**Kick-off: braking resistor unit for small 400 V drives**

Our panel-builder customers run hoists and conveyors on 0.4 and 0.75 kW drives. When a motor slows, it feeds energy back and the drive trips on overvoltage. They need a ready-wired braking resistor unit that turns this energy into heat. We plan 2,000 a year. It is a mid-priced product: cost matters, but not ahead of safety.

**Electrical**
- The drive requires 750 ohm within 5%. It switches its DC bus onto the unit at up to 760 V; allow for 800 V peak.
- Average braking power is 25 W, in air from -10 to 50 °C.
- On sustained overload, or if the drive's switch fails closed, the unit must close a separate signal contact for 230 V AC, 0.5 A.
- Keep 8 mm clearance and 14 mm creepage from braking circuit to case. Test voltage is 2.5 kV.

**Fitting**
- It hangs upright on an earthed steel plate with three M5 holes: two at the bottom, 50 mm apart, and one centred 260 mm above them.
- Cabinet space is 310 mm high, 120 mm wide and 170 mm deep, over everything that sticks out.
- Mass is at most 3 kg, so that one person can hold it while starting the screws.
- It must take a 10 g transport shock.

**Wiring**
- Cables come from below: two of up to 5.5 mm², two of up to 2 mm² and an earth wire, with M4 ring lugs up to 9.5 mm wide. A pull on them must not reach the terminals.
- The electrician works from the front with a screwdriver and must not have loose screws to drop.
- Closed, it meets IP20 with the IEC 60529 test finger, 12 mm thick and 80 mm long.

**Making**

We have sheet-metal, machining, welding, winding and assembly shops. Regular suppliers cover castings, mouldings, ceramics, stampings, turned parts, plating, painting, cable and electrical components.

**Design reasoning**

**What the drive asks of the resistor**

At 760 V a pulse is 760²/750 = 770 W and 1.01 A. If the drive's switch fails closed at 800 V, the resistor sees 853 W and 1.07 A until something outside cuts the supply. The 25 W average is only √(25/750) = 0.18 A rms. So the unit needs little cooling area but must survive pulses thirty times its average, at a voltage that sets every gap.

**Hot behind, cool in front**

The resistor must not cook the overload device or the wiring. I compare three layouts.

- In line: the resistor on its brackets takes 193 mm, the overload relay 62 mm and the terminals 44 mm, or 299 mm in all. Screws 260 mm apart leave room for a box of about 250 mm. It doesn't fit.
- Side by side: 120 mm less screw heads and sheet leaves 108 mm. A 38 mm resistor with 11.5 mm of air each side and a partition takes 62.5 mm. The rest is about as wide as the 45 mm relay, with no room for air or leads.
- Stacked: the resistor lies in a duct against the back, a shelf covers it, and relay and terminals sit in front. This takes 145 mm of depth before screw heads and fits.

I stack them. Air enters the bottom end plate, rises along the resistor and leaves at the top. Each end has 18 duct slots of 27.5 x 3.5 mm, or 16.9 cm² open. Six more slots in the bottom plate and eight in the cover air the wiring room.

**Getting 750 ohm into the box**

The resistor is nickel-chromium wire on a steatite tube, 32 mm outside and 140 mm long. Wire of 0.2 mm needs 214 turns, 21.6 m, for 751 ohm. At 0.45 mm pitch that winding is 96.5 mm long. Wire of 0.3 mm would need about 480 turns, and even at 0.55 mm pitch 264 mm, longer than the box. A 20 mm core would need 341 turns; with bands, bare ends and brackets the resistor would pass 245 mm.

A cement coat, 38 mm across and 130 mm long, holds the turns and gives 155 cm² of surface, or 0.45 W/cm² at the resistor's nominal 70 W. At 30 W and about 15 W/m²K it runs some 130 K above the air. Core and coat store roughly 270 J/K, so an 853 W fault warms them by about 3 K per second, which gives an overload device time to act. The wire itself, under 6 g, heats much faster, so pulse life needs a test.

Stainless 430 bands, 10 mm wide, clamp on the core and take the wire ends by resistance welding. Steatite end insulators centre the core on an M5 rod between two steel brackets. The rod loads the ceramic in compression only. Spring washers follow its growth with heat, and mica washers cushion the ends.

**Sensing overload by current**

A thermostat on the shelf would lag behind a fault in the wire. A bought thermal relay in series with the resistor sees the current itself. Its range is 0.16 to 0.24 A; sealed at 0.20 A it allows 0.2² x 750 = 30 W. Its contact, rated 230 V and 1 A, closes on a trip. It resets itself on cooling, so the outside circuit must latch. The relay stands 10.5 mm above the shelf so that air passes beneath.

**A case that comes apart around one shelf**

All electric parts mount on the shelf, so wiring is done on the bench. A U-shaped body, two end plates and a U-shaped cover close round it. A welded box would need its corners dressed before painting. Its fixed top flanges would leave a 201 mm opening for a 240 mm shelf. With screwed end plates the shelf goes in first and can slide out later.

The sheet is 1.5 mm. M4 threads are tapped in extruded collars, 3 mm long in all, or 4.3 pitches; 1 mm sheet with a collar in proportion would give under three. Sheet of 2 mm would add about 0.7 kg and break the mass limit.

The end plates run down to the wall as feet. In a 10 g shock on 2.9 kg the single top foot takes half of 285 N, 7.5 mm from the plate. Spread over a 25 mm strip, that is about 114 MPa, below the 140 MPa taken as the least yield of DC01.

**Wiring from the front**

The cover has two keyholes and two open notches. The electrician loosens four screws, slides the cover 8 mm toward the top and lifts it; the screws stay in the end plates.

A glass-filled PBT base carries four brass links between barriers 12.5 mm apart, enough for 9.5 mm lugs. The links start 92.5 mm behind the cable end's outer face, beyond the 80 mm finger. A blind rubber bush guards the cables. Behind it a strap lanced from the shelf takes a cable tie, and an M4 screw takes the earth wire.

Inside leads are PTFE, rated 250 °C. The power leads wear glass braid. The two from the resistor are clipped after their grommets, so that a pull doesn't reach the bands.

**Making 2,000 a year**

- Body and cover are laser cut, bent and powder coated. End plates and shelf are turret punched, because one tool repeats the vents and others form the collars, and then bent.
- The shelf is galvanised, which leaves bare metal for earthing. Painted parts are masked at threads and contact spots.
- Brackets and bands are laser cut and formed. Links are stamped.
- The core is extruded and the insulators pressed, both then fired. Their 1% scatter is taken up by slots, loose spigots and the bands' open gap.
- The base is moulded with a straight pull.
- Relay, bush, grommets, lugs, clips and screws are bought. One M4 x 8 screw with captive washers serves nearly everywhere.

**Order of assembly**

1. Clamp the bands on the core, wind and weld the wire, coat and dry it.
2. Screw two finished leads to the bands, then add insulators, rod and brackets.
3. Fit standoffs and grommets to the shelf, pass the resistor's leads up through the grommets and screw it on below.
4. Fit base, relay, links, clips and leads.
5. Lower the shelf into the body, then fit end plates and side screws.
6. Test resistance, insulation, earthing and trip. Fit the cover.

**Check against the brief**

- Space: met, 275 x 104.8 x 149.4 mm over feet and screw heads, against 310 x 120 x 170 mm.
- Fixings: met, 50 and 260 mm.
- Mass: not shown. The estimate is between 2.7 and 2.9 kg against 3 kg, of which sheet is about 2.1 kg, and sheet 5% over its nominal thickness would add 0.1 kg. The first units must be weighed; if they pass 3 kg, the cover, which holds no threads, must be of thinner sheet.
- Resistance: 751 ohm nominal. Core scatter takes 1%, so wire scatter decides; to be tested on every unit.
- 800 V peak: met by the relay and the power leads, both rated 1000 V; the winding's pulse life is to be tested.
- 25 W from -10 to 50 °C: to be tested at both ends. The estimate puts the relay near 60 °C at 30 W, the top of its compensated range.
- Overload signal: contact rating met, 1 A against 0.5 A at 230 V; trip time with a failed switch to be tested.
- Clearance: met at nominal sizes against 8 mm, with 9.2 mm from link to shelf flange and 10.5 mm from band ear to body. With all play and core scatter toward one side, a long ear ending 37 mm from the core's axis would leave about 7.6 mm, a miss. The resistor is centred when its brackets are screwed down, but centring by hand can't guard an 800 V gap. So the long ears end at 36 mm, with their lug holes at 31 mm: 7.6 + 1 = 8.6 mm. That leaves only 0.7 mm between the lug screw's washer and the clamp screw's head. The washer ends level with the ear and its M4 screw can shift 0.25 mm in the 4.5 mm hole, which leaves 8.35 mm, so this gap must be measured on the first units. Creepage: met, but narrowly against 14 mm: 15.2 mm from band to bracket, 14.5 mm on a short core, so the bands must be placed within 0.5 mm. The 2.5 kV test is to be done.
- IP20: to be tested with cables in the cut bush. Vents are at most 4 mm wide, and the flange below covers 5 mm of each 12 mm keyhole. The unit's instructions must require insulating sleeves on the installer's lugs, since their barrels reach toward the bush.
- Lugs and access from the front: met. Lugs 9.5 mm wide pass the bush's 23 mm bore and lie between barriers 12.5 mm apart, and the electrician's screws all face the front. Those in the wall need a blade about 150 mm long, to reach past the case.
- No loose screws: missed in part. The cover's screws stay in, but ring lugs need the four terminal screws and the earth screw taken right out, and the top wall screw goes in loose through a closed hole. The four poles and the earth point need captive screws that spring up to admit a ring lug, and the top foot a captive M5 screw. This changes the base's mould, and the clearances there must be worked out again. So must a way to hold the top foot's screw, since that foot lies flat on the wall.
- Cable pull: to be tested, since it rests on the installer's tie.
- 10 g shock: to be tested. By calculation the feet hold a pull straight off the wall, and the brackets a push along the resistor: 0.4 kg gives 40 N, 32 mm from the shelf, or about 50 MPa in two brackets 34 mm wide; a sideways shock and the ceramic remain open.
- Cost: not costed.

Weak spots remain. Warm air leaks past the shelf through 1 mm end gaps, the grommets and the slits under the strap. The installer's wires lie on a warm shelf, so the unit's instructions must ask for wires rated for 90 °C. The unit only signals; it can't disconnect itself. A failed switch could thus start a fire, so the unit's instructions must require a contactor in the drive's supply and a latching relay that drops it out when the contact closes, an added cost where the panel has none. The hazard stays open until the buyer confirms that the panels will have both.

**Loose screws**

The model that follows doesn't have the captive screws yet. They hold up release, because the brief forbids loose ones.

design.py (build123d, millimetres) builds the pieces and their assembly, and ends with product, the parts list, where each made piece names the folder of its shop programs. Its other words: bodies: what moves as one, the first standing still; joins: how the copies of a body hold; after: joints that move first; flexible: thin and springy; order: each copy with the way it comes from, and how far; stands: false if it is held, hung or bolted down; mounted: what a wall, door or bench holds; in_place: wound, tied or threaded where it sits; yearly: how many are made in a year; spec: the ratings, loads, sizes and flows of such a product; tools: tool points with their payload; harnesses: wires and cables with their ends, holds and runs, cut to length.

FILE: design.py
"""Braking resistor unit for a 400 V drive, 70 W, 750 ohm. It lies on its back, cable end toward -y."""
from math import asin, atan2, degrees, hypot, pi, sqrt

from build123d import *


# Sheet and fastenings
T = 1.5  # one gauge for case, shelf and brackets
BEND_R = 1.5
CORNER = BEND_R + T
M3, M4, M5, M3_CLEAR, M4_CLEAR, M5_CLEAR = 3, 4, 5, 3.4, 4.5, 5.5
COLLAR_H = 1.5  # extruded and tapped M4: four pitches, all that this gauge gives
SCREW_L, HEAD_D, HEAD_H = 8, 7, 2.6  # JIS B 1188 M4 with captive washers
WASHER_D, WASHER_T, LOCK_D, LOCK_T = 10, 0.8, 7.6, 1
WASHERS = WASHER_T + LOCK_T

# Case
WIDTH, LENGTH, HEIGHT = 96, 245, 145
BODY_PLAY, COVER_PLAY = 0.6, 0.8  # room for the powder and the scatter of the bends
INSIDE = WIDTH - 2 * T - BODY_PLAY  # over the flanges of end plates and shelf
BACK_Z, SEAM_Z, SEAM_GAP, WALL_R = 6, 91, 1, 1.5
SIDE_HOLE = 5  # takes up the scatter of the bends
SIDE_SCREW_Y, SHELF_SCREW_Y, LOW_SCREW_Z, HIGH_SCREW_Z = 113, 82, 25, 85
END_SCREWS = [(s * SIDE_SCREW_Y, z) for s in (-1, 1) for z in (LOW_SCREW_Z, HIGH_SCREW_Z)]
SHELF_SCREWS = [(s * SHELF_SCREW_Y, HIGH_SCREW_Z) for s in (-1, 1)]

# End plates
PLATE_W, PLATE_H = INSIDE - 2 * CORNER, HEIGHT - T
SIDE_FLANGE, TOP_FLANGE = 18, 22
FLANGE_FROM, FLANGE_TO = 11, PLATE_H - CORNER
FOOT, FOOT_CHAMFER = 15, 5
FIXING_X, FIXING_Y, FIXING_D = 50, 260, 6  # three M5 wall screws
FIXING_OUT = (FIXING_Y - LENGTH) / 2
NOTCH_LEAD = 2
VENT_L, VENT_W, VENT_COLUMNS, VENT_PITCH = 27.5, 3.5, 39, 6.4
DUCT_VENTS, FRONT_VENTS = (15, 9), (115.5, 3)  # lowest z, rows
BUSH_Z, BUSH_HOLE, BUSH_D, BUSH_BORE, BUSH_LIP, BUSH_SKIN = 86.5, 28, 35.5, 23, 2.2, 0.8

# Cover
COVER_FROM, COVER_TO = 2 - LENGTH / 2, LENGTH / 2
COVER_W = INSIDE + 2 * T + COVER_PLAY
COVER_L, COVER_Y = COVER_TO - COVER_FROM, (COVER_TO + COVER_FROM) / 2
SKIRT, SKIRT_R = HEIGHT - SEAM_Z - SEAM_GAP, 3
COVER_SCREW_X, NOTCH_Y, KEYHOLE_Y = 34.5, -114, 107.5
KEY_W, KEY_D, KEY_SLIDE, FLARE_W = 5, 12, 8, 13  # the washers pass with 1 to spare all round
SKIRT_VENT_L, SKIRT_VENT_W, SKIRT_VENT_Z = 38, 4, 118.5
SKIRT_VENT_YS = [COVER_Y + s * y for s in (-1, 1) for y in (86.5, 99.5)]

# Shelf between the hot duct and the wiring room
SHELF_Z, SHELF_L, SHELF_FLANGE_L = 70, LENGTH - 2 * (T + SEAM_GAP), LENGTH - 2 * (SIDE_FLANGE + SEAM_GAP)
BUSH_NOTCH_W, BUSH_NOTCH_DEPTH = 22, 2.5
SHELF_H, SHELF_TOP = SEAM_Z - SHELF_Z, SHELF_Z + T
EARTH_SCREW = (33, -91)  # for the M4 ring lug of the earth wire alone
GROMMETS = [(-30, s * 90) for s in (-1, 1)]  # beyond the resistor's ends
GROMMET_HOLE, GROMMET_D, GROMMET_BORE, GROMMET_LIP = 14, 18, 10, 2  # a lead passes with its lugs on

# Resistor
OHMS, WIRE_D, WIRE_PITCH, RESISTIVITY = 750, 0.2, 0.45, 1.09e-3  # NiCr 80/20, ohm mm
CORE_Z, CORE_D, CORE_BORE, CORE_L = 38, 32, 17, 140
TURNS = round(OHMS * (pi * WIRE_D**2 / 4) / RESISTIVITY / (pi * (CORE_D + WIRE_D)))
WINDING_L = TURNS * WIRE_PITCH + WIRE_D
COAT_T, COAT_L, EAR_WINDOW, COLD_END = 3, 130, 9, 3
BAND_W, BAND_T, BAND_R, BAND_FLAT = 10, 0.8, 1, 1
BAND_GAP = 3  # between the ears when tight: 2 on the smallest fired core, 4 on the largest
BAND_Y = (WINDING_L + BAND_W) / 2 + COLD_END
CLAMP_HOLE, SHORT_EAR, EAR_HOLE, LONG_EAR = 22.5, 26, 31, 36  # from the core's axis; the long ear keeps 8 mm off the body
CLAMP_SCREW_L, CLAMP_NUT_H = 12, 2.4
TAIL_L, TAIL_R = COLD_END + BAND_W - 1, 0.3
TAIL_OUT = sqrt((CORE_D + 2 * BAND_T + WIRE_D)**2 - (CORE_D + WIRE_D)**2) / 2
EAR_ROOT, EAR_FACE = CORE_D / 2 + BAND_T + BAND_R, BAND_GAP / 2 + BAND_T
BAND_OPEN = degrees(atan2(BAND_FLAT, EAR_ROOT) + asin((EAR_FACE + BAND_R) / hypot(EAR_ROOT, BAND_FLAT)))
CAP_T, SPIGOT_L, SPIGOT_D, MICA_T = 6, 6, CORE_BORE - 0.8, 0.5
BRACKET_Y = CORE_L / 2 + CAP_T + MICA_T
BRACKET_W, BRACKET_H, BRACKET_FOOT, BRACKET_R = 34, 48, 20, 4
BRACKET_PITCH, BRACKET_OUT, BRACKET_SLOT = 20, 12, 7
BRACKET_SCREWS = [(sx * BRACKET_PITCH / 2, sy * (BRACKET_Y + BRACKET_OUT)) for sy in (-1, 1) for sx in (-1, 1)]
ROD_L, ROD_WASHER_D, ROD_WASHER_BORE, ROD_WASHER_T = 175, 9.2, 5.1, 1.2

# Terminal block: power poles B and P in one pair, trip poles 1 and 2 in the other
BLOCK_Y = -15  # out of reach of the 80 mm test finger of IEC 60529 through the bush
BLOCK_L, POLE_PITCH, PAIR_PITCH = 44, 14.5, 45
DECK_H, BARRIER_H, WALL, DRAFT = 20, 13, 2, 1
BLOCK_FIXING, BLOCK_WEB_T = 28, 3
BOSS_D, BOSS_L, PILOT_D, POCKET_D = 6.5, 11, 2.55, 7.2
LINK_W, LINK_L, LINK_R, LINK_PITCH, LINK_HOLE = 11.5, 30, 1.5, 18, 3.2
LINK_T, LINK_COLLAR_H = 2.5, 1.8
POLE_XS = [(pair * PAIR_PITCH + s * POLE_PITCH) / 2 for pair in (-1, 1) for s in (-1, 1)]
LINK_TOP = SHELF_TOP + DECK_H + LINK_T
BLOCK_SCREWS = [(0, BLOCK_Y + s * BLOCK_FIXING / 2) for s in (-1, 1)]

# Thermal overload relay
RELAY_X, RELAY_Y, RELAY_W, RELAY_L, RELAY_H = 5, 66, 45, 62, 52
STANDOFF_D, STANDOFF_L = 7.1, 12  # air rises between the relay and the warm shelf
RELAY_Z = SHELF_Z + STANDOFF_L
RELAY_FIXING, RELAY_EAR_W, RELAY_EAR_T, RELAY_SEAT, RELAY_ROW = 56, 11, 3, 28, 23
DIAL_X, DIAL_D, RESET_X, RESET_D, KNOB_H = -8, 14, 12, 6, 2
RELAY_TERMINALS = [(-POLE_PITCH, RELAY_ROW), (0, -RELAY_ROW), (POLE_PITCH, -RELAY_ROW), (POLE_PITCH, RELAY_ROW)]  # the heater's at the top end, the contact's at the bottom
RELAY_SCREWS = [(RELAY_X + s * RELAY_FIXING / 2, RELAY_Y) for s in (-1, 1)]

# Ring lugs and leads
LUG_D, LUG_HOLE, LUG_T, LUG_REACH, BARREL_D, BARREL_L = 8, 4.3, 0.75, 11, 3.3, 4.8
LEAD_D, LEAD_R = 2.7, 12  # a power lead over its braid, and its bends

# Lead clips and the installer's tie bridge
CLIP_W, CLIP_T, CLIP_GAP, CLIP_REACH = 10, 1.2, 0.1, 9.5
CLIP_R, CLIP_LEGS = LEAD_D / 2 + CLIP_T, 2 * CLIP_T + CLIP_GAP
GUTTER_X = -40  # between the terminal block and the shelf's flange
GUTTER_CLIP_YS, END_CLIP_AT = (-50, 19, 50), (2, 103)  # each screw has room for a driver
CLIPS = [*[Location((GUTTER_X, y, SHELF_TOP)) for y in GUTTER_CLIP_YS], Location((*END_CLIP_AT, SHELF_TOP), 90)]
CLIP_SCREWS = [tuple((place * Pos(X=CLIP_REACH)).position)[:2] for place in CLIPS]
BRIDGE_AT = (1, -80)  # behind the bush: it takes the pull of the installer's wires
BRIDGE_L, BRIDGE_W, BRIDGE_H = 20, 4, 3.5  # 2 mm clear for the tie

ON = (Align.CENTER, Align.CENTER, Align.MIN)
UNDER = (Align.CENTER, Align.CENTER, Align.MAX)


def bent_section(*corners):
    """Section of bent sheet about a line through the middle of its thickness."""
    with BuildSketch() as section:
        with BuildLine():
            FilletPolyline(*corners, radius=BEND_R + T / 2)
        trace(line_width=T)
    return section.sketch


def channel(width, height):
    """A U of these outside sizes, its back on the x axis."""
    x = (width - T) / 2
    return bent_section((-x, height), (-x, T / 2), (x, T / 2), (x, height))


def tapped_collars(places, sheet=T, height=COLLAR_H):
    """Collars that rise from the sheet's face at each place, tapped M4."""
    with BuildPart(mode=Mode.PRIVATE) as collars:
        with Locations(*places):
            Cylinder((M4 + sheet) / 2, height, align=ON)
    with BuildPart(mode=Mode.PRIVATE) as threads:
        with Locations(*places), Locations((0, 0, -sheet)):
            Cylinder(M4 / 2, sheet + height, align=ON)
    add(collars.part)
    add(threads.part, mode=Mode.SUBTRACT)


def tie_bridge(place):
    """A strap lanced up from the sheet's face. The wires lie along it, off its cut edges."""
    half = [(BRIDGE_L / 2 - BRIDGE_H, BRIDGE_H - T / 2), (BRIDGE_L / 2, -T / 2), (BRIDGE_L / 2 + T, -T / 2)]
    with BuildPart(mode=Mode.PRIVATE) as strap:
        with BuildSketch(Plane.XZ):
            add(bent_section(*[(-x, z) for x, z in reversed(half)], *half))
        extrude(amount=BRIDGE_W / 2, both=True)
    with Locations(place):
        Box(BRIDGE_L + 2 * T, BRIDGE_W, T, align=UNDER, mode=Mode.SUBTRACT)
        add(strap.part)


def back_notches():
    """The end plates pass the body's back here, on their way down to the feet."""
    with BuildSketch() as notches, GridLocations(0, LENGTH, 1, 2):
        RectangleRounded(PLATE_W + 2 * SEAM_GAP, 2 * (T + SEAM_GAP), T / 2)
    return notches.sketch


def make_body():
    with BuildPart() as body:
        with BuildSketch(Plane.XZ), Locations((0, BACK_Z)):
            add(channel(WIDTH, SEAM_Z - BACK_Z))
        extrude(amount=LENGTH / 2, both=True)
        fillet(body.edges().filter_by(Axis.X).group_by(Axis.Z)[-1], WALL_R)
        with BuildSketch(Plane.YZ), Locations(*END_SCREWS, *SHELF_SCREWS):
            Circle(SIDE_HOLE / 2)
        extrude(amount=WIDTH, both=True, mode=Mode.SUBTRACT)
        with BuildSketch(Plane.XY.offset(BACK_Z)):
            add(back_notches())
        extrude(amount=T, mode=Mode.SUBTRACT)
    return body.part


def cover_openings():
    """Two flared notches and two keyholes: the cover slides off its loosened screws."""
    with BuildSketch() as openings:
        for x in (-COVER_SCREW_X, COVER_SCREW_X):
            with Locations((x, COVER_FROM)):
                SlotCenterToCenter(2 * (NOTCH_Y - COVER_FROM), KEY_W, rotation=90)
                RegularPolygon(FLARE_W / 2, 4)
            with Locations((x, KEYHOLE_Y - KEY_SLIDE / 2)):
                SlotCenterToCenter(KEY_SLIDE, KEY_W, rotation=90)
            with Locations((x, KEYHOLE_Y - KEY_SLIDE)):
                Circle(KEY_D / 2)
    return openings.sketch


def make_cover():
    with BuildPart() as cover:
        with BuildSketch(Plane.XZ.offset(-COVER_TO)), Locations((0, HEIGHT)):
            add(channel(COVER_W, SKIRT), rotation=180)
        extrude(amount=COVER_L)
        fillet(cover.edges().filter_by(Axis.X).group_by(Axis.Z)[0], SKIRT_R)
        with BuildSketch(Plane.XY.offset(HEIGHT)):
            add(cover_openings())
        extrude(amount=-T, mode=Mode.SUBTRACT)
        with BuildSketch(Plane.YZ), Locations(*[(y, SKIRT_VENT_Z) for y in SKIRT_VENT_YS]):
            SlotOverall(SKIRT_VENT_L, SKIRT_VENT_W, rotation=90)
        extrude(amount=WIDTH, both=True, mode=Mode.SUBTRACT)
    return cover.part


def end_plate(vents, cover_screw_in):
    """Outer face on y = 0, flanges toward +y, foot toward -y."""
    with BuildPart() as plate:
        with BuildSketch(Plane.YZ):
            add(bent_section((-FOOT, T / 2), (T / 2, T / 2), (T / 2, PLATE_H - T / 2), (TOP_FLANGE, PLATE_H - T / 2)))
        extrude(amount=PLATE_W / 2, both=True)
        chamfer(plate.edges().filter_by(Axis.Z).group_by(Axis.Y)[0], FOOT_CHAMFER)
        with BuildSketch(Plane.XY.offset(FLANGE_FROM)):
            add(channel(INSIDE, SIDE_FLANGE))
        extrude(amount=FLANGE_TO - FLANGE_FROM)
        with BuildSketch(Plane.XZ):
            for lowest, rows in vents:
                with Locations((0, lowest)), GridLocations(VENT_COLUMNS, VENT_PITCH, 2, rows, align=(Align.CENTER, Align.MIN)):
                    SlotOverall(VENT_L, VENT_W)
        extrude(amount=-T, mode=Mode.SUBTRACT)
        for s in (-1, 1):
            tapped_collars([Location((s * (INSIDE / 2 - T), LENGTH / 2 - SIDE_SCREW_Y, z), (0, -s * 90, 0)) for z in (LOW_SCREW_Z, HIGH_SCREW_Z)])
            tapped_collars([Location((s * COVER_SCREW_X, cover_screw_in, PLATE_H - T), (180, 0, 0))])
    return plate.part


def make_bottom_end_plate():
    with BuildPart() as plate:
        add(end_plate([DUCT_VENTS, FRONT_VENTS], LENGTH / 2 + NOTCH_Y))
        with BuildSketch(Plane.XZ), Locations((0, BUSH_Z)):
            Circle(BUSH_HOLE / 2)
        extrude(amount=-T, mode=Mode.SUBTRACT)
        with BuildSketch(), Locations((-FIXING_X / 2, -FOOT), (FIXING_X / 2, -FOOT)):
            SlotCenterToCenter(2 * (FOOT - FIXING_OUT), FIXING_D, rotation=90)
            RegularPolygon(FIXING_D / 2 + NOTCH_LEAD, 4)
        extrude(amount=T, mode=Mode.SUBTRACT)
    return plate.part


def make_top_end_plate():
    with BuildPart() as plate:
        add(end_plate([DUCT_VENTS], LENGTH / 2 - KEYHOLE_Y))  # the duct's outlet
        with Locations((0, -FIXING_OUT, T)):
            Hole(FIXING_D / 2)
    return plate.part


def make_shelf():  # its floor runs on between the end plates' flanges and shuts the duct off
    with BuildPart() as shelf:
        with BuildSketch(Plane.XZ):
            add(channel(INSIDE, SHELF_H))
        extrude(amount=SHELF_FLANGE_L / 2, both=True)
        with BuildSketch():
            Rectangle(PLATE_W, SHELF_L)
            with Locations((0, -SHELF_L / 2)):
                Rectangle(BUSH_NOTCH_W, 2 * BUSH_NOTCH_DEPTH, mode=Mode.SUBTRACT)
        extrude(amount=T)
        with Locations(*GROMMETS):
            Hole(GROMMET_HOLE / 2)
        with Locations(*RELAY_SCREWS):
            Hole(STANDOFF_D / 2)  # for self-clinching M4 standoffs
        tapped_collars([Location((x, y, T)) for x, y in BRACKET_SCREWS])
        tapped_collars([Location((x, y, 0), (180, 0, 0)) for x, y in [*BLOCK_SCREWS, *CLIP_SCREWS, EARTH_SCREW]])
        tapped_collars([Location((s * (INSIDE / 2 - T), y, z - SHELF_Z), (0, -s * 90, 0)) for s in (-1, 1) for y, z in SHELF_SCREWS])
        tie_bridge(Location((*BRIDGE_AT, T), 90))
    return shelf.part


def make_resistor_bracket():
    with BuildPart() as bracket:
        with BuildSketch(Plane.YZ):
            add(bent_section((BRACKET_FOOT, T / 2), (T / 2, T / 2), (T / 2, BRACKET_H)))
        extrude(amount=BRACKET_W / 2, both=True)
        fillet(bracket.edges().filter_by(Axis.Y).group_by(Axis.Z)[-1] + bracket.edges().filter_by(Axis.Z).group_by(Axis.Y)[-1], BRACKET_R)
        with BuildSketch(Plane.XZ), Locations((0, SHELF_Z - CORE_Z)):
            Circle(M5_CLEAR / 2)
        extrude(amount=-T, mode=Mode.SUBTRACT)
        with BuildSketch(), Locations((0, BRACKET_OUT)), GridLocations(BRACKET_PITCH, 0, 2, 1):
            SlotOverall(BRACKET_SLOT, M4_CLEAR, rotation=90)  # takes up the fired core's scatter in length
        extrude(amount=T, mode=Mode.SUBTRACT)
    return bracket.part


def tube(outside, bore, length):
    with BuildPart() as part:
        Cylinder(outside / 2, length)
        Hole(bore / 2)
    return part.part


def make_resistor_core():
    return tube(CORE_D, CORE_BORE, CORE_L)


def make_resistor_winding():  # one layer of spaced turns of round wire, drawn as a sleeve
    with BuildPart() as winding:
        add(tube(CORE_D + 2 * WIRE_D, CORE_D, WINDING_L))
        for s in (-1, 1):  # each end of the wire leaves along the tangent and laps onto its band
            last_turn = s * TURNS * WIRE_PITCH / 2
            with BuildSketch(Plane.YZ.offset(CORE_D / 2)):
                with BuildLine():
                    FilletPolyline((0, last_turn), (s * TAIL_OUT, last_turn), (s * TAIL_OUT, last_turn + s * TAIL_L), radius=TAIL_R)
                trace(line_width=WIRE_D)
            extrude(amount=WIRE_D, dir=(1, 0, 0))
    return winding.part


def make_resistor_coat():  # cement over the turns and the bands' rings; the ears stand out bare
    with BuildPart() as coat:
        Cylinder(CORE_D / 2 + COAT_T, COAT_L)
        Hole(CORE_D / 2)
        add(make_resistor_winding(), mode=Mode.SUBTRACT)
        with Locations((0, 0, -BAND_Y), (0, 0, BAND_Y)):
            Cylinder(CORE_D / 2 + BAND_T, BAND_W, mode=Mode.SUBTRACT)
            Box(CORE_D, EAR_WINDOW, BAND_W, align=(Align.MAX, Align.CENTER, Align.CENTER), mode=Mode.SUBTRACT)
    return coat.part


def make_terminal_band():  # an M3 screw across the ears draws it tight on the core; the long ear takes an M4 ring lug
    middle = (CORE_D + BAND_T) / 2
    with BuildPart() as band:
        with BuildSketch():
            with BuildLine():
                ring = CenterArc((0, 0), middle, BAND_OPEN, 360 - 2 * BAND_OPEN)
                flat = Line(ring @ 1, ring @ 1 + (ring % 1) * BAND_FLAT)
                root = JernArc(flat @ 1, flat % 1, BAND_R + BAND_T / 2, BAND_OPEN - 90)
                ear = Line(root @ 1, (LONG_EAR, (root @ 1).Y))
                mirror([flat, root, ear], Plane.XZ)
            trace(line_width=BAND_T)
            with Locations((SHORT_EAR, 0)):
                Rectangle(LONG_EAR, CORE_D, align=(Align.MIN, Align.MAX), mode=Mode.SUBTRACT)
        extrude(amount=BAND_W / 2, both=True)
        with BuildSketch(Plane.XZ):
            for x, d in (CLAMP_HOLE, M3_CLEAR), (EAR_HOLE, M4_CLEAR):
                with Locations((x, 0)):
                    Circle(d / 2)
        extrude(amount=EAR_FACE, both=True, mode=Mode.SUBTRACT)
    return band.part


def make_end_insulator():  # centres the core on the tie rod
    with BuildPart() as cap:
        Cylinder(CORE_D / 2, CAP_T, align=UNDER)
        Cylinder(SPIGOT_D / 2, SPIGOT_L, align=ON)
        rims = cap.edges().filter_by(GeomType.CIRCLE).sort_by(Axis.Z)
        chamfer([rims[0], rims[-1]], 1)
        Hole(M5_CLEAR / 2)
    return cap.part


def make_terminal_base():  # a low web with the earthed fixing screws parts the two pairs of poles
    deck, poles = Plane.XY.offset(DECK_H), [(x, 0) for x in POLE_XS]
    with BuildPart() as base:
        with GridLocations(PAIR_PITCH, 0, 2, 1):
            Box(2 * POLE_PITCH + WALL, BLOCK_L, DECK_H, align=ON)
        Box(PAIR_PITCH, BLOCK_L, BLOCK_WEB_T, align=ON)
        with BuildSketch(deck), GridLocations(PAIR_PITCH, 0, 2, 1), GridLocations(POLE_PITCH, 0, 3, 1):
            Rectangle(WALL, BLOCK_L)  # barriers
        extrude(amount=BARRIER_H)
        draft(base.faces().filter_by(Plane.XY, reverse=True), deck, DRAFT)
        floors = base.faces().filter_by(Plane.XY).filter_by_position(Axis.Z, 1, DECK_H + 1)
        fillet(floors.edges().filter_by(Axis.Y), WALL / 5)
        with BuildSketch(), Locations(*poles):
            RectangleRounded(POLE_PITCH - WALL / 2, BLOCK_L - 1.75 * WALL, WALL / 2)  # a cell of air under each pole
        extrude(amount=DECK_H - WALL, taper=DRAFT / 2, mode=Mode.SUBTRACT)
        fillet(base.edges(Select.LAST).group_by(Axis.Z)[-1], WALL / 4)
        with BuildSketch(deck), Locations(*poles):
            Circle(BOSS_D / 2)
        extrude(amount=-BOSS_L, taper=DRAFT)
        with BuildSketch(deck.offset(-BOSS_L)), Locations(*poles):
            Circle(PILOT_D / 2)
        extrude(amount=BOSS_L, taper=DRAFT / 2, mode=Mode.SUBTRACT)
        with Locations(*poles), GridLocations(0, LINK_PITCH, 1, 2):
            Hole(POCKET_D / 2)
        with GridLocations(0, BLOCK_FIXING, 1, 2):
            Hole(M4_CLEAR / 2)
    return base.part


def make_terminal_link():  # two M4 screw terminals for ring lugs
    with BuildPart() as link:
        with BuildSketch():
            RectangleRounded(LINK_W, LINK_L, LINK_R)
            Circle(LINK_HOLE / 2, mode=Mode.SUBTRACT)
        extrude(amount=LINK_T)
        tapped_collars([Location((0, s * LINK_PITCH / 2, LINK_T)) for s in (-1, 1)], LINK_T, LINK_COLLAR_H)
    return link.part


# Bought parts


def make_overload_relay():  # heater in series with the resistor; its contact joins poles 1 and 2 on a trip
    with BuildPart() as relay:
        with BuildSketch():
            RectangleRounded(RELAY_W, RELAY_L, 1)
        extrude(amount=RELAY_SEAT + BARRIER_H)
        Box(RELAY_W, 2 * RELAY_ROW - POLE_PITCH, RELAY_H, align=ON)
        with BuildSketch():
            SlotCenterToCenter(RELAY_FIXING, RELAY_EAR_W)
            with GridLocations(RELAY_FIXING, 0, 2, 1):
                Circle(M4_CLEAR / 2, mode=Mode.SUBTRACT)
        extrude(amount=RELAY_EAR_T)
        with Locations(*[(x, y, RELAY_SEAT) for x, y in RELAY_TERMINALS]):
            Box(LINK_W, RELAY_L - 2 * RELAY_ROW, RELAY_H, align=ON, mode=Mode.SUBTRACT)
            Hole(M4 / 2, SCREW_L)
        with Locations((DIAL_X, 0, RELAY_H + KNOB_H)):
            Cylinder(DIAL_D / 2, KNOB_H, align=UNDER)  # current dial, sealed at 0.20 A
            Box(DIAL_D / 2, 1, KNOB_H, mode=Mode.SUBTRACT)
        with Locations((RESET_X, 0, RELAY_H)):
            Cylinder(RESET_D / 2, KNOB_H, align=ON)  # reset button, locked on automatic
    return relay.part


def grommet(hole, flange, bore, lip):
    with BuildPart() as ring:
        with Locations((0, 0, lip / 2), (0, 0, -T - lip / 2)):
            Cylinder(flange / 2, lip)
        Cylinder(hole / 2, T, align=UNDER)
        Hole(bore / 2)
        rims = ring.edges().filter_by(GeomType.CIRCLE).group_by(Axis.Z)
        fillet(rims[0] + rims[-1], 0.6 * lip)
    return ring.part


def make_lead_grommet():
    return grommet(GROMMET_HOLE, GROMMET_D, GROMMET_BORE, GROMMET_LIP)


def make_cable_bush():
    with BuildPart() as bush:
        add(grommet(BUSH_HOLE, BUSH_D, BUSH_BORE, BUSH_LIP))
        with BuildSketch():
            Circle(BUSH_BORE / 2)
            with PolarLocations(0, 2, angular_range=180):
                Rectangle(BUSH_BORE - 2, 0.3, mode=Mode.SUBTRACT)  # the cross that the installer cuts for the wires
        extrude(amount=-BUSH_SKIN)
    return bush.part


def pan_screw(d, length, head_d, head_h):
    with BuildPart() as screw:
        Cylinder(head_d / 2, head_h, align=ON)
        fillet(screw.edges().sort_by(Axis.Z)[-1], 0.6 * head_h)
        with BuildSketch(Plane.XY.offset(head_h)), PolarLocations(0, 2, angular_range=180):
            Rectangle(d, d / 4)
        extrude(amount=-0.6 * head_h, mode=Mode.SUBTRACT)
        Cylinder(d / 2, length, align=UNDER)
        chamfer(screw.edges().sort_by(Axis.Z)[0], d / 10)
    return screw.part


def spring_washer(outside, bore, thickness):
    with BuildPart() as washer:
        Cylinder(outside / 2, thickness, align=ON)
        chamfer(washer.edges().filter_by(GeomType.CIRCLE), 0.2)
        Hole(bore / 2)
        with Locations(Location((outside / 2, 0, thickness / 2), (30, 0, 0))):
            Box(outside / 2, 0.3, 4 * thickness, mode=Mode.SUBTRACT)
    return washer.part


def make_screw():
    """M4 pan screw with captive spring and plain washers; the plain washer bears on z = 0."""
    with BuildPart() as screw:
        Cylinder(WASHER_D / 2, WASHER_T, align=ON)
        with Locations((0, 0, WASHER_T)):
            add(spring_washer(LOCK_D, M4, LOCK_T))
        with Locations((0, 0, WASHERS)):
            add(pan_screw(M4, SCREW_L, HEAD_D, HEAD_H))
    return screw.part


def hex_nut(d, flats, height):
    with BuildPart() as nut:
        with BuildSketch():
            RegularPolygon(flats / 2, 6, major_radius=False)
            Circle(d / 2, mode=Mode.SUBTRACT)
        extrude(amount=height)
    return nut.part


def make_rod_nut():
    return hex_nut(M5, flats=8, height=4.7)


def make_band_nut():
    return hex_nut(M4, flats=7, height=3.2)


def make_clamp_nut():
    return hex_nut(M3, flats=5.5, height=CLAMP_NUT_H)


def make_clamp_screw():
    return pan_screw(M3, CLAMP_SCREW_L, head_d=5.6, head_h=2.4)


def make_relay_standoff():
    with BuildPart() as standoff:
        Cylinder(STANDOFF_D / 2, STANDOFF_L, align=ON)
        Hole(M4 / 2)
    return standoff.part


def make_link_screw():
    return pan_screw(d=2.9, length=13, head_d=5.5, head_h=2.4)


def make_mica_washer():  # cushions the ceramic
    return tube(CORE_D, M5_CLEAR, MICA_T)


def make_rod_lock_washer():
    return spring_washer(ROD_WASHER_D, ROD_WASHER_BORE, ROD_WASHER_T)


def make_tie_rod():
    with BuildPart() as rod:
        Cylinder(M5 / 2, ROD_L, align=UNDER)
    return rod.part


def make_ring_lug():
    with BuildPart() as lug:
        with BuildSketch():
            Circle(LUG_D / 2)
            Rectangle(LUG_REACH - BARREL_L + LUG_T, 0.85 * BARREL_D, align=(Align.MIN, Align.CENTER))
            Circle(LUG_HOLE / 2, mode=Mode.SUBTRACT)
        extrude(amount=LUG_T)
        with BuildSketch(Plane.YZ.offset(LUG_REACH)), Locations((0, BARREL_D / 2)):
            Circle(BARREL_D / 2)
            Circle(BARREL_D / 2 - LUG_T - 0.05, mode=Mode.SUBTRACT)
        extrude(amount=-BARREL_L)
    return lug.part


def make_lead_clip():  # drawn closed on its lead, which it holds off the steel
    with BuildPart() as clip:
        with BuildSketch(Plane.XZ):
            Rectangle(CLIP_REACH + CLIP_W / 2, CLIP_LEGS, align=Align.MIN)
            with Locations((0, CLIP_R)):
                Circle(CLIP_R)
                Circle(LEAD_D / 2, mode=Mode.SUBTRACT)
            with Locations((0, CLIP_T)):
                Rectangle(CLIP_REACH + CLIP_W, CLIP_GAP, align=Align.MIN, mode=Mode.SUBTRACT)
        extrude(amount=CLIP_W / 2, both=True)
        fillet(clip.edges().filter_by(Axis.Z).group_by(Axis.X)[-1], 0.4 * CLIP_W)
        with Locations((CLIP_REACH, 0)):
            Hole(M4_CLEAR / 2)
    return clip.part


# Places of the lugs: 1 and 2 on the bands, 3 to 6 on poles B, P, 1 and 2, 7 to 10 on the relay
LUGS = [Location((-EAR_HOLE, s * BAND_Y, CORE_Z + EAR_FACE), s * 90) for s in (-1, 1)]  # they point away from the winding
LUGS += [Location((x, BLOCK_Y + LINK_PITCH / 2, LINK_TOP), 90) for x in POLE_XS]
LUGS += [Location((RELAY_X + x, RELAY_Y + y, RELAY_Z + RELAY_SEAT), 90 if y > 0 else -90) for x, y in RELAY_TERMINALS]


def on_rod(y, way=1):
    """A place on the resistor's axis, with z along y or against it."""
    return Location((0, y, CORE_Z), (-way * 90, 0, 0))


def on_sides(screws):
    return [Location((s * WIDTH / 2, y, z), (0, s * 90, 0)) for s in (-1, 1) for y, z in screws]


def lug_end(number, on):
    """A lead's end, crimped into the ring lug of this number."""
    lug, barrel = f"Ring lug-{number}", Plane(LUGS[number - 1] * Pos(LUG_REACH, 0, BARREL_D / 2))
    return {"on": on, "drawn": lug, "after": lug, "by": "ring M4", "at": list(barrel.origin), "out": list(barrel.x_dir), "row": ABOVE}


def clip_hold(number):
    clip, loop = f"Lead clip-{number}", Plane(CLIPS[number - 1] * Pos(Z=CLIP_R))
    return {"by": clip, "after": clip, "at": list(loop.origin), "along": list(loop.y_dir)}


def up_through(grommet_at, onward):
    """A lead rises square through the grommet and arches over its lip."""
    middle, rise = Vector(*grommet_at, SHELF_TOP), Vector(0, 0, LEAD_R)
    return [list(at) for at in (middle - rise, middle, middle + rise + Vector(onward) * LEAD_R / 2)]


def copies(name, *numbers):
    return [f"{name}-{n}" for n in numbers]


def put(names, way, travel=20):
    return {"put": names, "from": way, "travel": travel}


def from_both_ends(name, travel=20):
    return [put(copies(name, 1), NEAR, travel), put(copies(name, 2), FAR, travel)]


if __name__ == "__main__":
    screw, lug, link, band = make_screw(), make_ring_lug(), make_terminal_link(), make_terminal_band()
    insulator, bracket, lead_grommet = make_end_insulator(), make_resistor_bracket(), make_lead_grommet()
    mica, rod_washer, lead_clip = make_mica_washer(), make_rod_lock_washer(), make_lead_clip()
    rod_nut, band_nut, link_screw = make_rod_nut(), make_band_nut(), make_link_screw()
    clamp_screw, clamp_nut, standoff = make_clamp_screw(), make_clamp_nut(), make_relay_standoff()
    assembly = Compound(children=[
        Location() * make_body(),  # Body-1
        Location() * make_cover(),  # Cover-1
        Location((0, -LENGTH / 2, 0)) * make_bottom_end_plate(),  # Bottom end plate-1
        Location((0, LENGTH / 2, 0), 180) * make_top_end_plate(),  # Top end plate-1
        Location((0, -LENGTH / 2, BUSH_Z), (90, 0, 0)) * make_cable_bush(),  # Cable bush-1
        *[place * screw for place in on_sides(END_SCREWS) + on_sides(SHELF_SCREWS)],  # Side screw
        *[Location((s * COVER_SCREW_X, y, HEIGHT)) * screw for y in (NOTCH_Y, KEYHOLE_Y) for s in (-1, 1)],  # Cover screw
        Location((0, 0, SHELF_Z)) * make_shelf(),  # Shelf-1
        Location((*EARTH_SCREW, SHELF_TOP)) * screw,  # Earth screw-1
        *[Location((x, y, SHELF_TOP)) * lead_grommet for x, y in GROMMETS],  # Lead grommet
        on_rod(0) * make_resistor_core(),  # Resistor core-1
        on_rod(0) * make_resistor_winding(),  # Resistor winding-1
        on_rod(0) * make_resistor_coat(),  # Resistor coat-1
        *[on_rod(s * BAND_Y) * Rot(Z=180) * band for s in (-1, 1)],  # Terminal band
        *[Location((-CLAMP_HOLE, s * BAND_Y, CORE_Z + EAR_FACE)) * clamp_screw for s in (-1, 1)],  # Clamp screw
        *[Location((-CLAMP_HOLE, s * BAND_Y, CORE_Z - EAR_FACE - n * CLAMP_NUT_H), (180, 0, 90)) * clamp_nut for n in (0, 1) for s in (-1, 1)],  # Clamp nut
        *[Location((-EAR_HOLE, s * BAND_Y, CORE_Z + BAND_GAP / 2), (180, 0, 90)) * band_nut for s in (-1, 1)],  # Band nut
        *[on_rod(s * CORE_L / 2, -s) * insulator for s in (-1, 1)],  # End insulator
        *[on_rod(s * (BRACKET_Y - MICA_T / 2)) * mica for s in (-1, 1)],  # Mica washer
        *[Location((0, s * BRACKET_Y, SHELF_Z), (180, 0, 90 + s * 90)) * bracket for s in (-1, 1)],  # Resistor bracket
        on_rod(ROD_L / 2) * make_tie_rod(),  # Tie rod-1
        *[on_rod(s * (BRACKET_Y + T), s) * rod_washer for s in (-1, 1)],  # Rod lock washer
        *[on_rod(s * (BRACKET_Y + T + ROD_WASHER_T), s) * rod_nut for s in (-1, 1)],  # Rod nut
        *[Location((x, y, SHELF_Z - T), (180, 0, 0)) * screw for x, y in BRACKET_SCREWS],  # Bracket screw
        Location((0, BLOCK_Y, SHELF_TOP)) * make_terminal_base(),  # Terminal base-1
        *[Location((x, BLOCK_Y, LINK_TOP), (180, 0, 0)) * link for x in POLE_XS],  # Terminal link
        *[Location((x, BLOCK_Y, LINK_TOP)) * link_screw for x in POLE_XS],  # Link screw
        *[Location((x, y, SHELF_Z)) * standoff for x, y in RELAY_SCREWS],  # Relay standoff
        Location((RELAY_X, RELAY_Y, RELAY_Z)) * make_overload_relay(),  # Overload relay-1
        *[Location((x, y, SHELF_TOP + BLOCK_WEB_T)) * screw for x, y in BLOCK_SCREWS],  # Fixing screw
        *[Location((x, y, RELAY_Z + RELAY_EAR_T)) * screw for x, y in RELAY_SCREWS],  # Fixing screw
        *[place * lead_clip for place in CLIPS],  # Lead clip
        *[Location((x, y, SHELF_TOP + CLIP_LEGS)) * screw for x, y in CLIP_SCREWS],  # Fixing screw
        *[place * lug for place in LUGS],  # Ring lug
        *[place * Pos(Z=LUG_T) * screw for place in LUGS[:2]],  # Band screw
        *[place * Pos(Z=LUG_T) * screw for place in LUGS[2:]],  # Terminal screw
        *[Location((x, BLOCK_Y - LINK_PITCH / 2, LINK_TOP)) * screw for x in POLE_XS],  # Terminal screw
    ])

LEFT, RIGHT, NEAR, FAR, BELOW, ABOVE = [-1, 0, 0], [1, 0, 0], [0, -1, 0], [0, 1, 0], [0, 0, -1], [0, 0, 1]
# The power leads keep to the left, away from the trip circuit
POWER_WIRE, TRIP_WIRE = "1.5 mm2 white PTFE 1000 V", "0.75 mm2 yellow PTFE 1000 V"  # nickel plated copper, 250 C
POWER_AMPS, TRIP_AMPS, BRAID = 0.2, 1, "white glass braid"
RELAY_END, RELAY_LUG_Z = RELAY_Y + RELAY_ROW + LUG_REACH, RELAY_Z + RELAY_SEAT + BARREL_D / 2
ROUND_RELAY = [[GROMMETS[1][0], SHELF_SCREW_Y, RELAY_LUG_Z - LEAD_R], [RELAY_X - POLE_PITCH - LEAD_R, RELAY_END + LEAD_R, RELAY_LUG_Z]]
BEHIND_RELAY = [RELAY_X + POLE_PITCH, RELAY_END + LEAD_R, RELAY_LUG_Z - LEAD_R]
BEIGE = "#c4bcab paint"
STAINLESS = {"material": "stainless steel 304", "finish": "stainless steel"}  # what is screwed to the hot bands
SCREW = {"bought": f"pan head screw M4x{SCREW_L}, cross recess, with captive spring and plain washers", "material": "zinc steel", "grams": 2.1,
         "finish": "brass",  # yellow passivated zinc
         "threads": [{"male": True, "d": M4, "pitch": 0.7, "from": [0, 0, 0], "to": [0, 0, WASHERS - SCREW_L]}]}

product = {
    "name": "Drive braking resistor unit",
    "yearly": 2000,
    "pieces": {
        "Body": {"folder": "body", "material": "steel DC01", "finish": BEIGE},
        "Cover": {"folder": "cover", "material": "steel DC01", "finish": BEIGE},
        "Bottom end plate": {"folder": "bottom_end_plate", "material": "steel DC01", "finish": BEIGE},
        "Top end plate": {"folder": "top_end_plate", "material": "steel DC01", "finish": BEIGE},
        "Shelf": {"folder": "shelf", "material": "galvanised steel DX51D", "finish": "zinc steel"},
        "Resistor bracket": {"folder": "resistor_bracket", "material": "steel DC01", "finish": "zinc steel"},
        "Resistor core": {"folder": "resistor_core", "material": "ceramic steatite", "finish": "white ceramic"},
        "Resistor winding": {"folder": "resistor_winding", "material": "nichrome", "finish": "stainless steel", "flexible": True},  # bare nichrome wire
        "Resistor coat": {"folder": "resistor_coat", "material": "cement", "finish": "green ceramic"},
        "Terminal band": {"folder": "terminal_band", "material": "stainless steel 430", "finish": "stainless steel"},  # grows with heat as the cement does
        "End insulator": {"folder": "end_insulator", "material": "ceramic steatite", "finish": "white ceramic"},
        "Terminal base": {"folder": "terminal_base", "material": "PBT-GF30 V0", "finish": "black plastic"},
        "Terminal link": {"folder": "terminal_link", "material": "brass C260", "finish": "nickel"},
        "Overload relay": {"bought": "thermal overload relay 0.16-0.24 A, 1000 V, one heater, self-resetting, contact 230 V 1 A", "material": "bakelite", "finish": "dark grey plastic", "grams": 150,
                           "threads": [{"male": False, "d": M4, "pitch": 0.7, "from": [x, y, RELAY_SEAT], "to": [x, y, RELAY_SEAT - SCREW_L]} for x, y in RELAY_TERMINALS]},
        "Cable bush": {"bought": "rubber grommet, blind, for a 28 mm hole, 28 x 23, 1.5 mm panel", "material": "rubber", "finish": "black rubber", "grams": 4.5, "flexible": True},
        "Lead grommet": {"bought": "silicone grommet for a 14 mm hole, 14 x 10, 1.5 mm panel", "material": "silicone", "finish": "black rubber", "grams": 1, "flexible": True},
        "Ring lug": {"bought": "bare crimp ring terminal M4, 0.5-1.5 mm2, nickel plated, 340 C", "material": "copper", "finish": "nickel", "grams": 0.6},
        "Lead clip": {"bought": "ETFE P-clip 2.5 mm, 10 wide, M4, 150 C", "material": "ETFE", "finish": "#7fb8c8 plastic", "grams": 0.6, "flexible": True},
        "Mica washer": {"bought": f"mica washer {M5_CLEAR} x {CORE_D} x {MICA_T}", "material": "mica sheet", "finish": "#b8a888 plastic", "grams": 0.7},  # bare mica
        "Tie rod": {"bought": f"ROD M5x{ROD_L}"},
        "Rod lock washer": {"bought": "spring lock washer M5, DIN 127 B, 5.1 x 9.2 x 1.2", "material": "zinc steel", "finish": "zinc steel", "grams": 0.4},
        "Rod nut": {"bought": "ISO4032 M5"},
        "Clamp screw": {"bought": f"ISO7045 M3x{CLAMP_SCREW_L}", **STAINLESS},
        "Clamp nut": {"bought": "ISO4032 M3", **STAINLESS},
        "Band screw": {**SCREW, **STAINLESS, "bought": SCREW["bought"] + ", stainless A2"},
        "Band nut": {"bought": "ISO4032 M4", **STAINLESS},
        "Relay standoff": {"bought": f"STANDOFF M4x{STANDOFF_L}"},
        "Link screw": {"bought": "TAPPING 2.9x13"},
        **dict.fromkeys(["Side screw", "Cover screw", "Bracket screw", "Fixing screw", "Terminal screw", "Earth screw"], SCREW),  # terminal screws 5 to 8 come with the relay
    },
    "bodies": {"frame": []},  # nothing moves at work outside the relay
    "joins": [
        *[[name, "Resistor core-1", "clamp"] for name in copies("Terminal band", 1, 2)],
        *[[name, "Shelf-1", "press"] for name in copies("Relay standoff", 1, 2)],
        *[["Resistor winding-1", name, "weld"] for name in copies("Terminal band", 1, 2)],  # the wire's ends are resistance welded
        *[["Resistor coat-1", name, "glue"] for name in ["Resistor core-1", "Resistor winding-1", *copies("Terminal band", 1, 2)]],
    ],
    "harnesses": [  # the installer brings the wires for poles B, P, 1, 2 and the earth screw through the bush
        {"name": "Braking circuit", "after": "Link screw-1",
         "ends": {"near band": lug_end(1, "Terminal band-1"), "pole B": lug_end(3, "Terminal link-1"),
                  "pole P": lug_end(4, "Terminal link-2"), "heater in": lug_end(7, "Overload relay-1"),
                  "far band": lug_end(2, "Terminal band-2"), "heater out": lug_end(10, "Overload relay-1")},
         "holds": {f"c{n}": clip_hold(n) for n in (1, 2, 3, 4)},
         "runs": [{"via": ["near band", 88, *up_through(GROMMETS[0], FAR), "c1", 70, "c2", 49, "pole B"], "cover": BRAID},
                  {"via": ["pole P", 62, "c3", 97, *ROUND_RELAY, "heater in"], "cover": BRAID},
                  {"via": ["far band", 94, *up_through(GROMMETS[1], RIGHT), "c4", 62, BEHIND_RELAY, "heater out"], "cover": BRAID}],
         "wires": [["B", "near band.1", "pole B.1", POWER_WIRE, POWER_AMPS],
                   ["P", "pole P.1", "heater in.1", POWER_WIRE, POWER_AMPS],
                   ["P1", "far band.1", "heater out.1", POWER_WIRE, POWER_AMPS]]},
        {"name": "Trip circuit", "after": "Ring lug-3",
         "ends": {"pole 1": lug_end(5, "Terminal link-3"), "pole 2": lug_end(6, "Terminal link-4"),
                  "contact 97": lug_end(8, "Overload relay-1"), "contact 98": lug_end(9, "Overload relay-1")},
         "runs": [["pole 1", 40, "contact 97"], ["pole 2", 40, "contact 98"]],
         "wires": [["TRIP1", "pole 1.1", "contact 97.1", TRIP_WIRE, TRIP_AMPS],
                   ["TRIP2", "pole 2.1", "contact 98.1", TRIP_WIRE, TRIP_AMPS]]},
    ],
    "order": [
        {"group": "resistor", "steps": [
            {"put": ["Resistor core-1"]},
            *from_both_ends("Terminal band", 30),
            put(copies("Clamp screw", 1, 2), ABOVE),
            put(copies("Clamp nut", 1, 2), BELOW),  # 0.06 N m gives 100 N in the band; both long ears stand in line
            put(copies("Clamp nut", 3, 4), BELOW),  # locked against the first
            {"put": ["Resistor winding-1"], "in_place": "wound"},
            {"put": ["Resistor coat-1"], "in_place": "poured"},  # spread on the turning core and dried
            put(copies("Ring lug", 1, 2), ABOVE),  # with their finished leads, before the shelf hides the band screws
            put(copies("Band screw", 1, 2), ABOVE),
            put(copies("Band nut", 1, 2), BELOW),  # held with a spanner, so that the ear takes no torque
            *from_both_ends("End insulator"),
            put(["Tie rod-1"], FAR, ROD_L),
            *from_both_ends("Mica washer"),
            *from_both_ends("Resistor bracket"),
            *from_both_ends("Rod lock washer"),
            *from_both_ends("Rod nut"),
        ]},
        {"group": "chassis", "steps": [
            {"put": ["Shelf-1"]},
            put(copies("Relay standoff", 1, 2), BELOW),
            put(copies("Lead grommet", 1, 2), ABOVE, 30),
            put(["@resistor"], BELOW),  # its two leads go up through the grommets, lug first
            put(copies("Bracket screw", 1, 2, 3, 4), BELOW, 60),
            put(["Terminal base-1", "Overload relay-1"], ABOVE, 30),
            put(copies("Fixing screw", 1, 2, 3, 4), ABOVE, 70),  # 0.7 N m, since they bear on plastic
            put(["Earth screw-1"], ABOVE, 30),
            put(copies("Terminal link", 1, 2, 3, 4), ABOVE, 50),
            put(copies("Link screw", 1, 2, 3, 4), ABOVE, 50),
            put(copies("Lead clip", 1, 2, 3, 4), ABOVE, 70),  # sprung over the power leads, whose free ends stand aside for the driver
            put(copies("Fixing screw", 5, 6, 7, 8), ABOVE, 70),  # 0.7 N m
            put(copies("Ring lug", *range(3, 11)), ABOVE, 50),
            put(copies("Terminal screw", *range(1, 13)), ABOVE, 50),  # 1.2 N m
        ]},
        {"group": "cable end", "steps": [{"put": ["Bottom end plate-1"]}, put(["Cable bush-1"], NEAR)]},
        {"put": ["Body-1"]},
        put(["@chassis"], ABOVE, HEIGHT),
        put(["@cable end"], NEAR, 30),
        put(["Top end plate-1"], FAR, 30),
        put(copies("Side screw", 1, 2, 3, 4, 9, 10), LEFT),
        put(copies("Side screw", 5, 6, 7, 8, 11, 12), RIGHT),
        put(copies("Cover screw", 1, 2, 3, 4), ABOVE),
        {"put": ["Cover-1"], "path": [[0, KEY_SLIDE, 0], [0, 0, 60]]},  # down over the screws and along its keyholes; then they are tightened
    ],
    "stands": False,
    "mounted": ["Bottom end plate-1", "Top end plate-1"],
    "spec": {
        "size": [275, 105, 150], "grams": 2700,
        "volts": 800, "amps": 0.2, "hz": 0,  # DC pulses of about 1 A: the volts are their peak, the amps their rms
        "watts": 70, "watts_lost": 30, "cooling": "AN", "celsius": [-10, 50],  # the resistor's rating, and the unit's permitted average
        "ka": 5, "bil_kv": 6, "ip": 20,  # assumed; the drive's fuse clears a short, and the relay only signals an overload
        "hot": {"Resistor winding-1": 300},  # upper limit at 70 W
        "mates": [["Bottom end plate-1", "holes 50"], *[[name, "M4"] for name in copies("Terminal link", 1, 2, 3, 4)]],  # two open notches, with a third M5 fixing 260 further on
        "swap": {"pull": ABOVE, "grip": "Cover-1", "release": "four cover screws", "live": False, "tools": True},  # it slides toward the top end before it lifts
    },
}
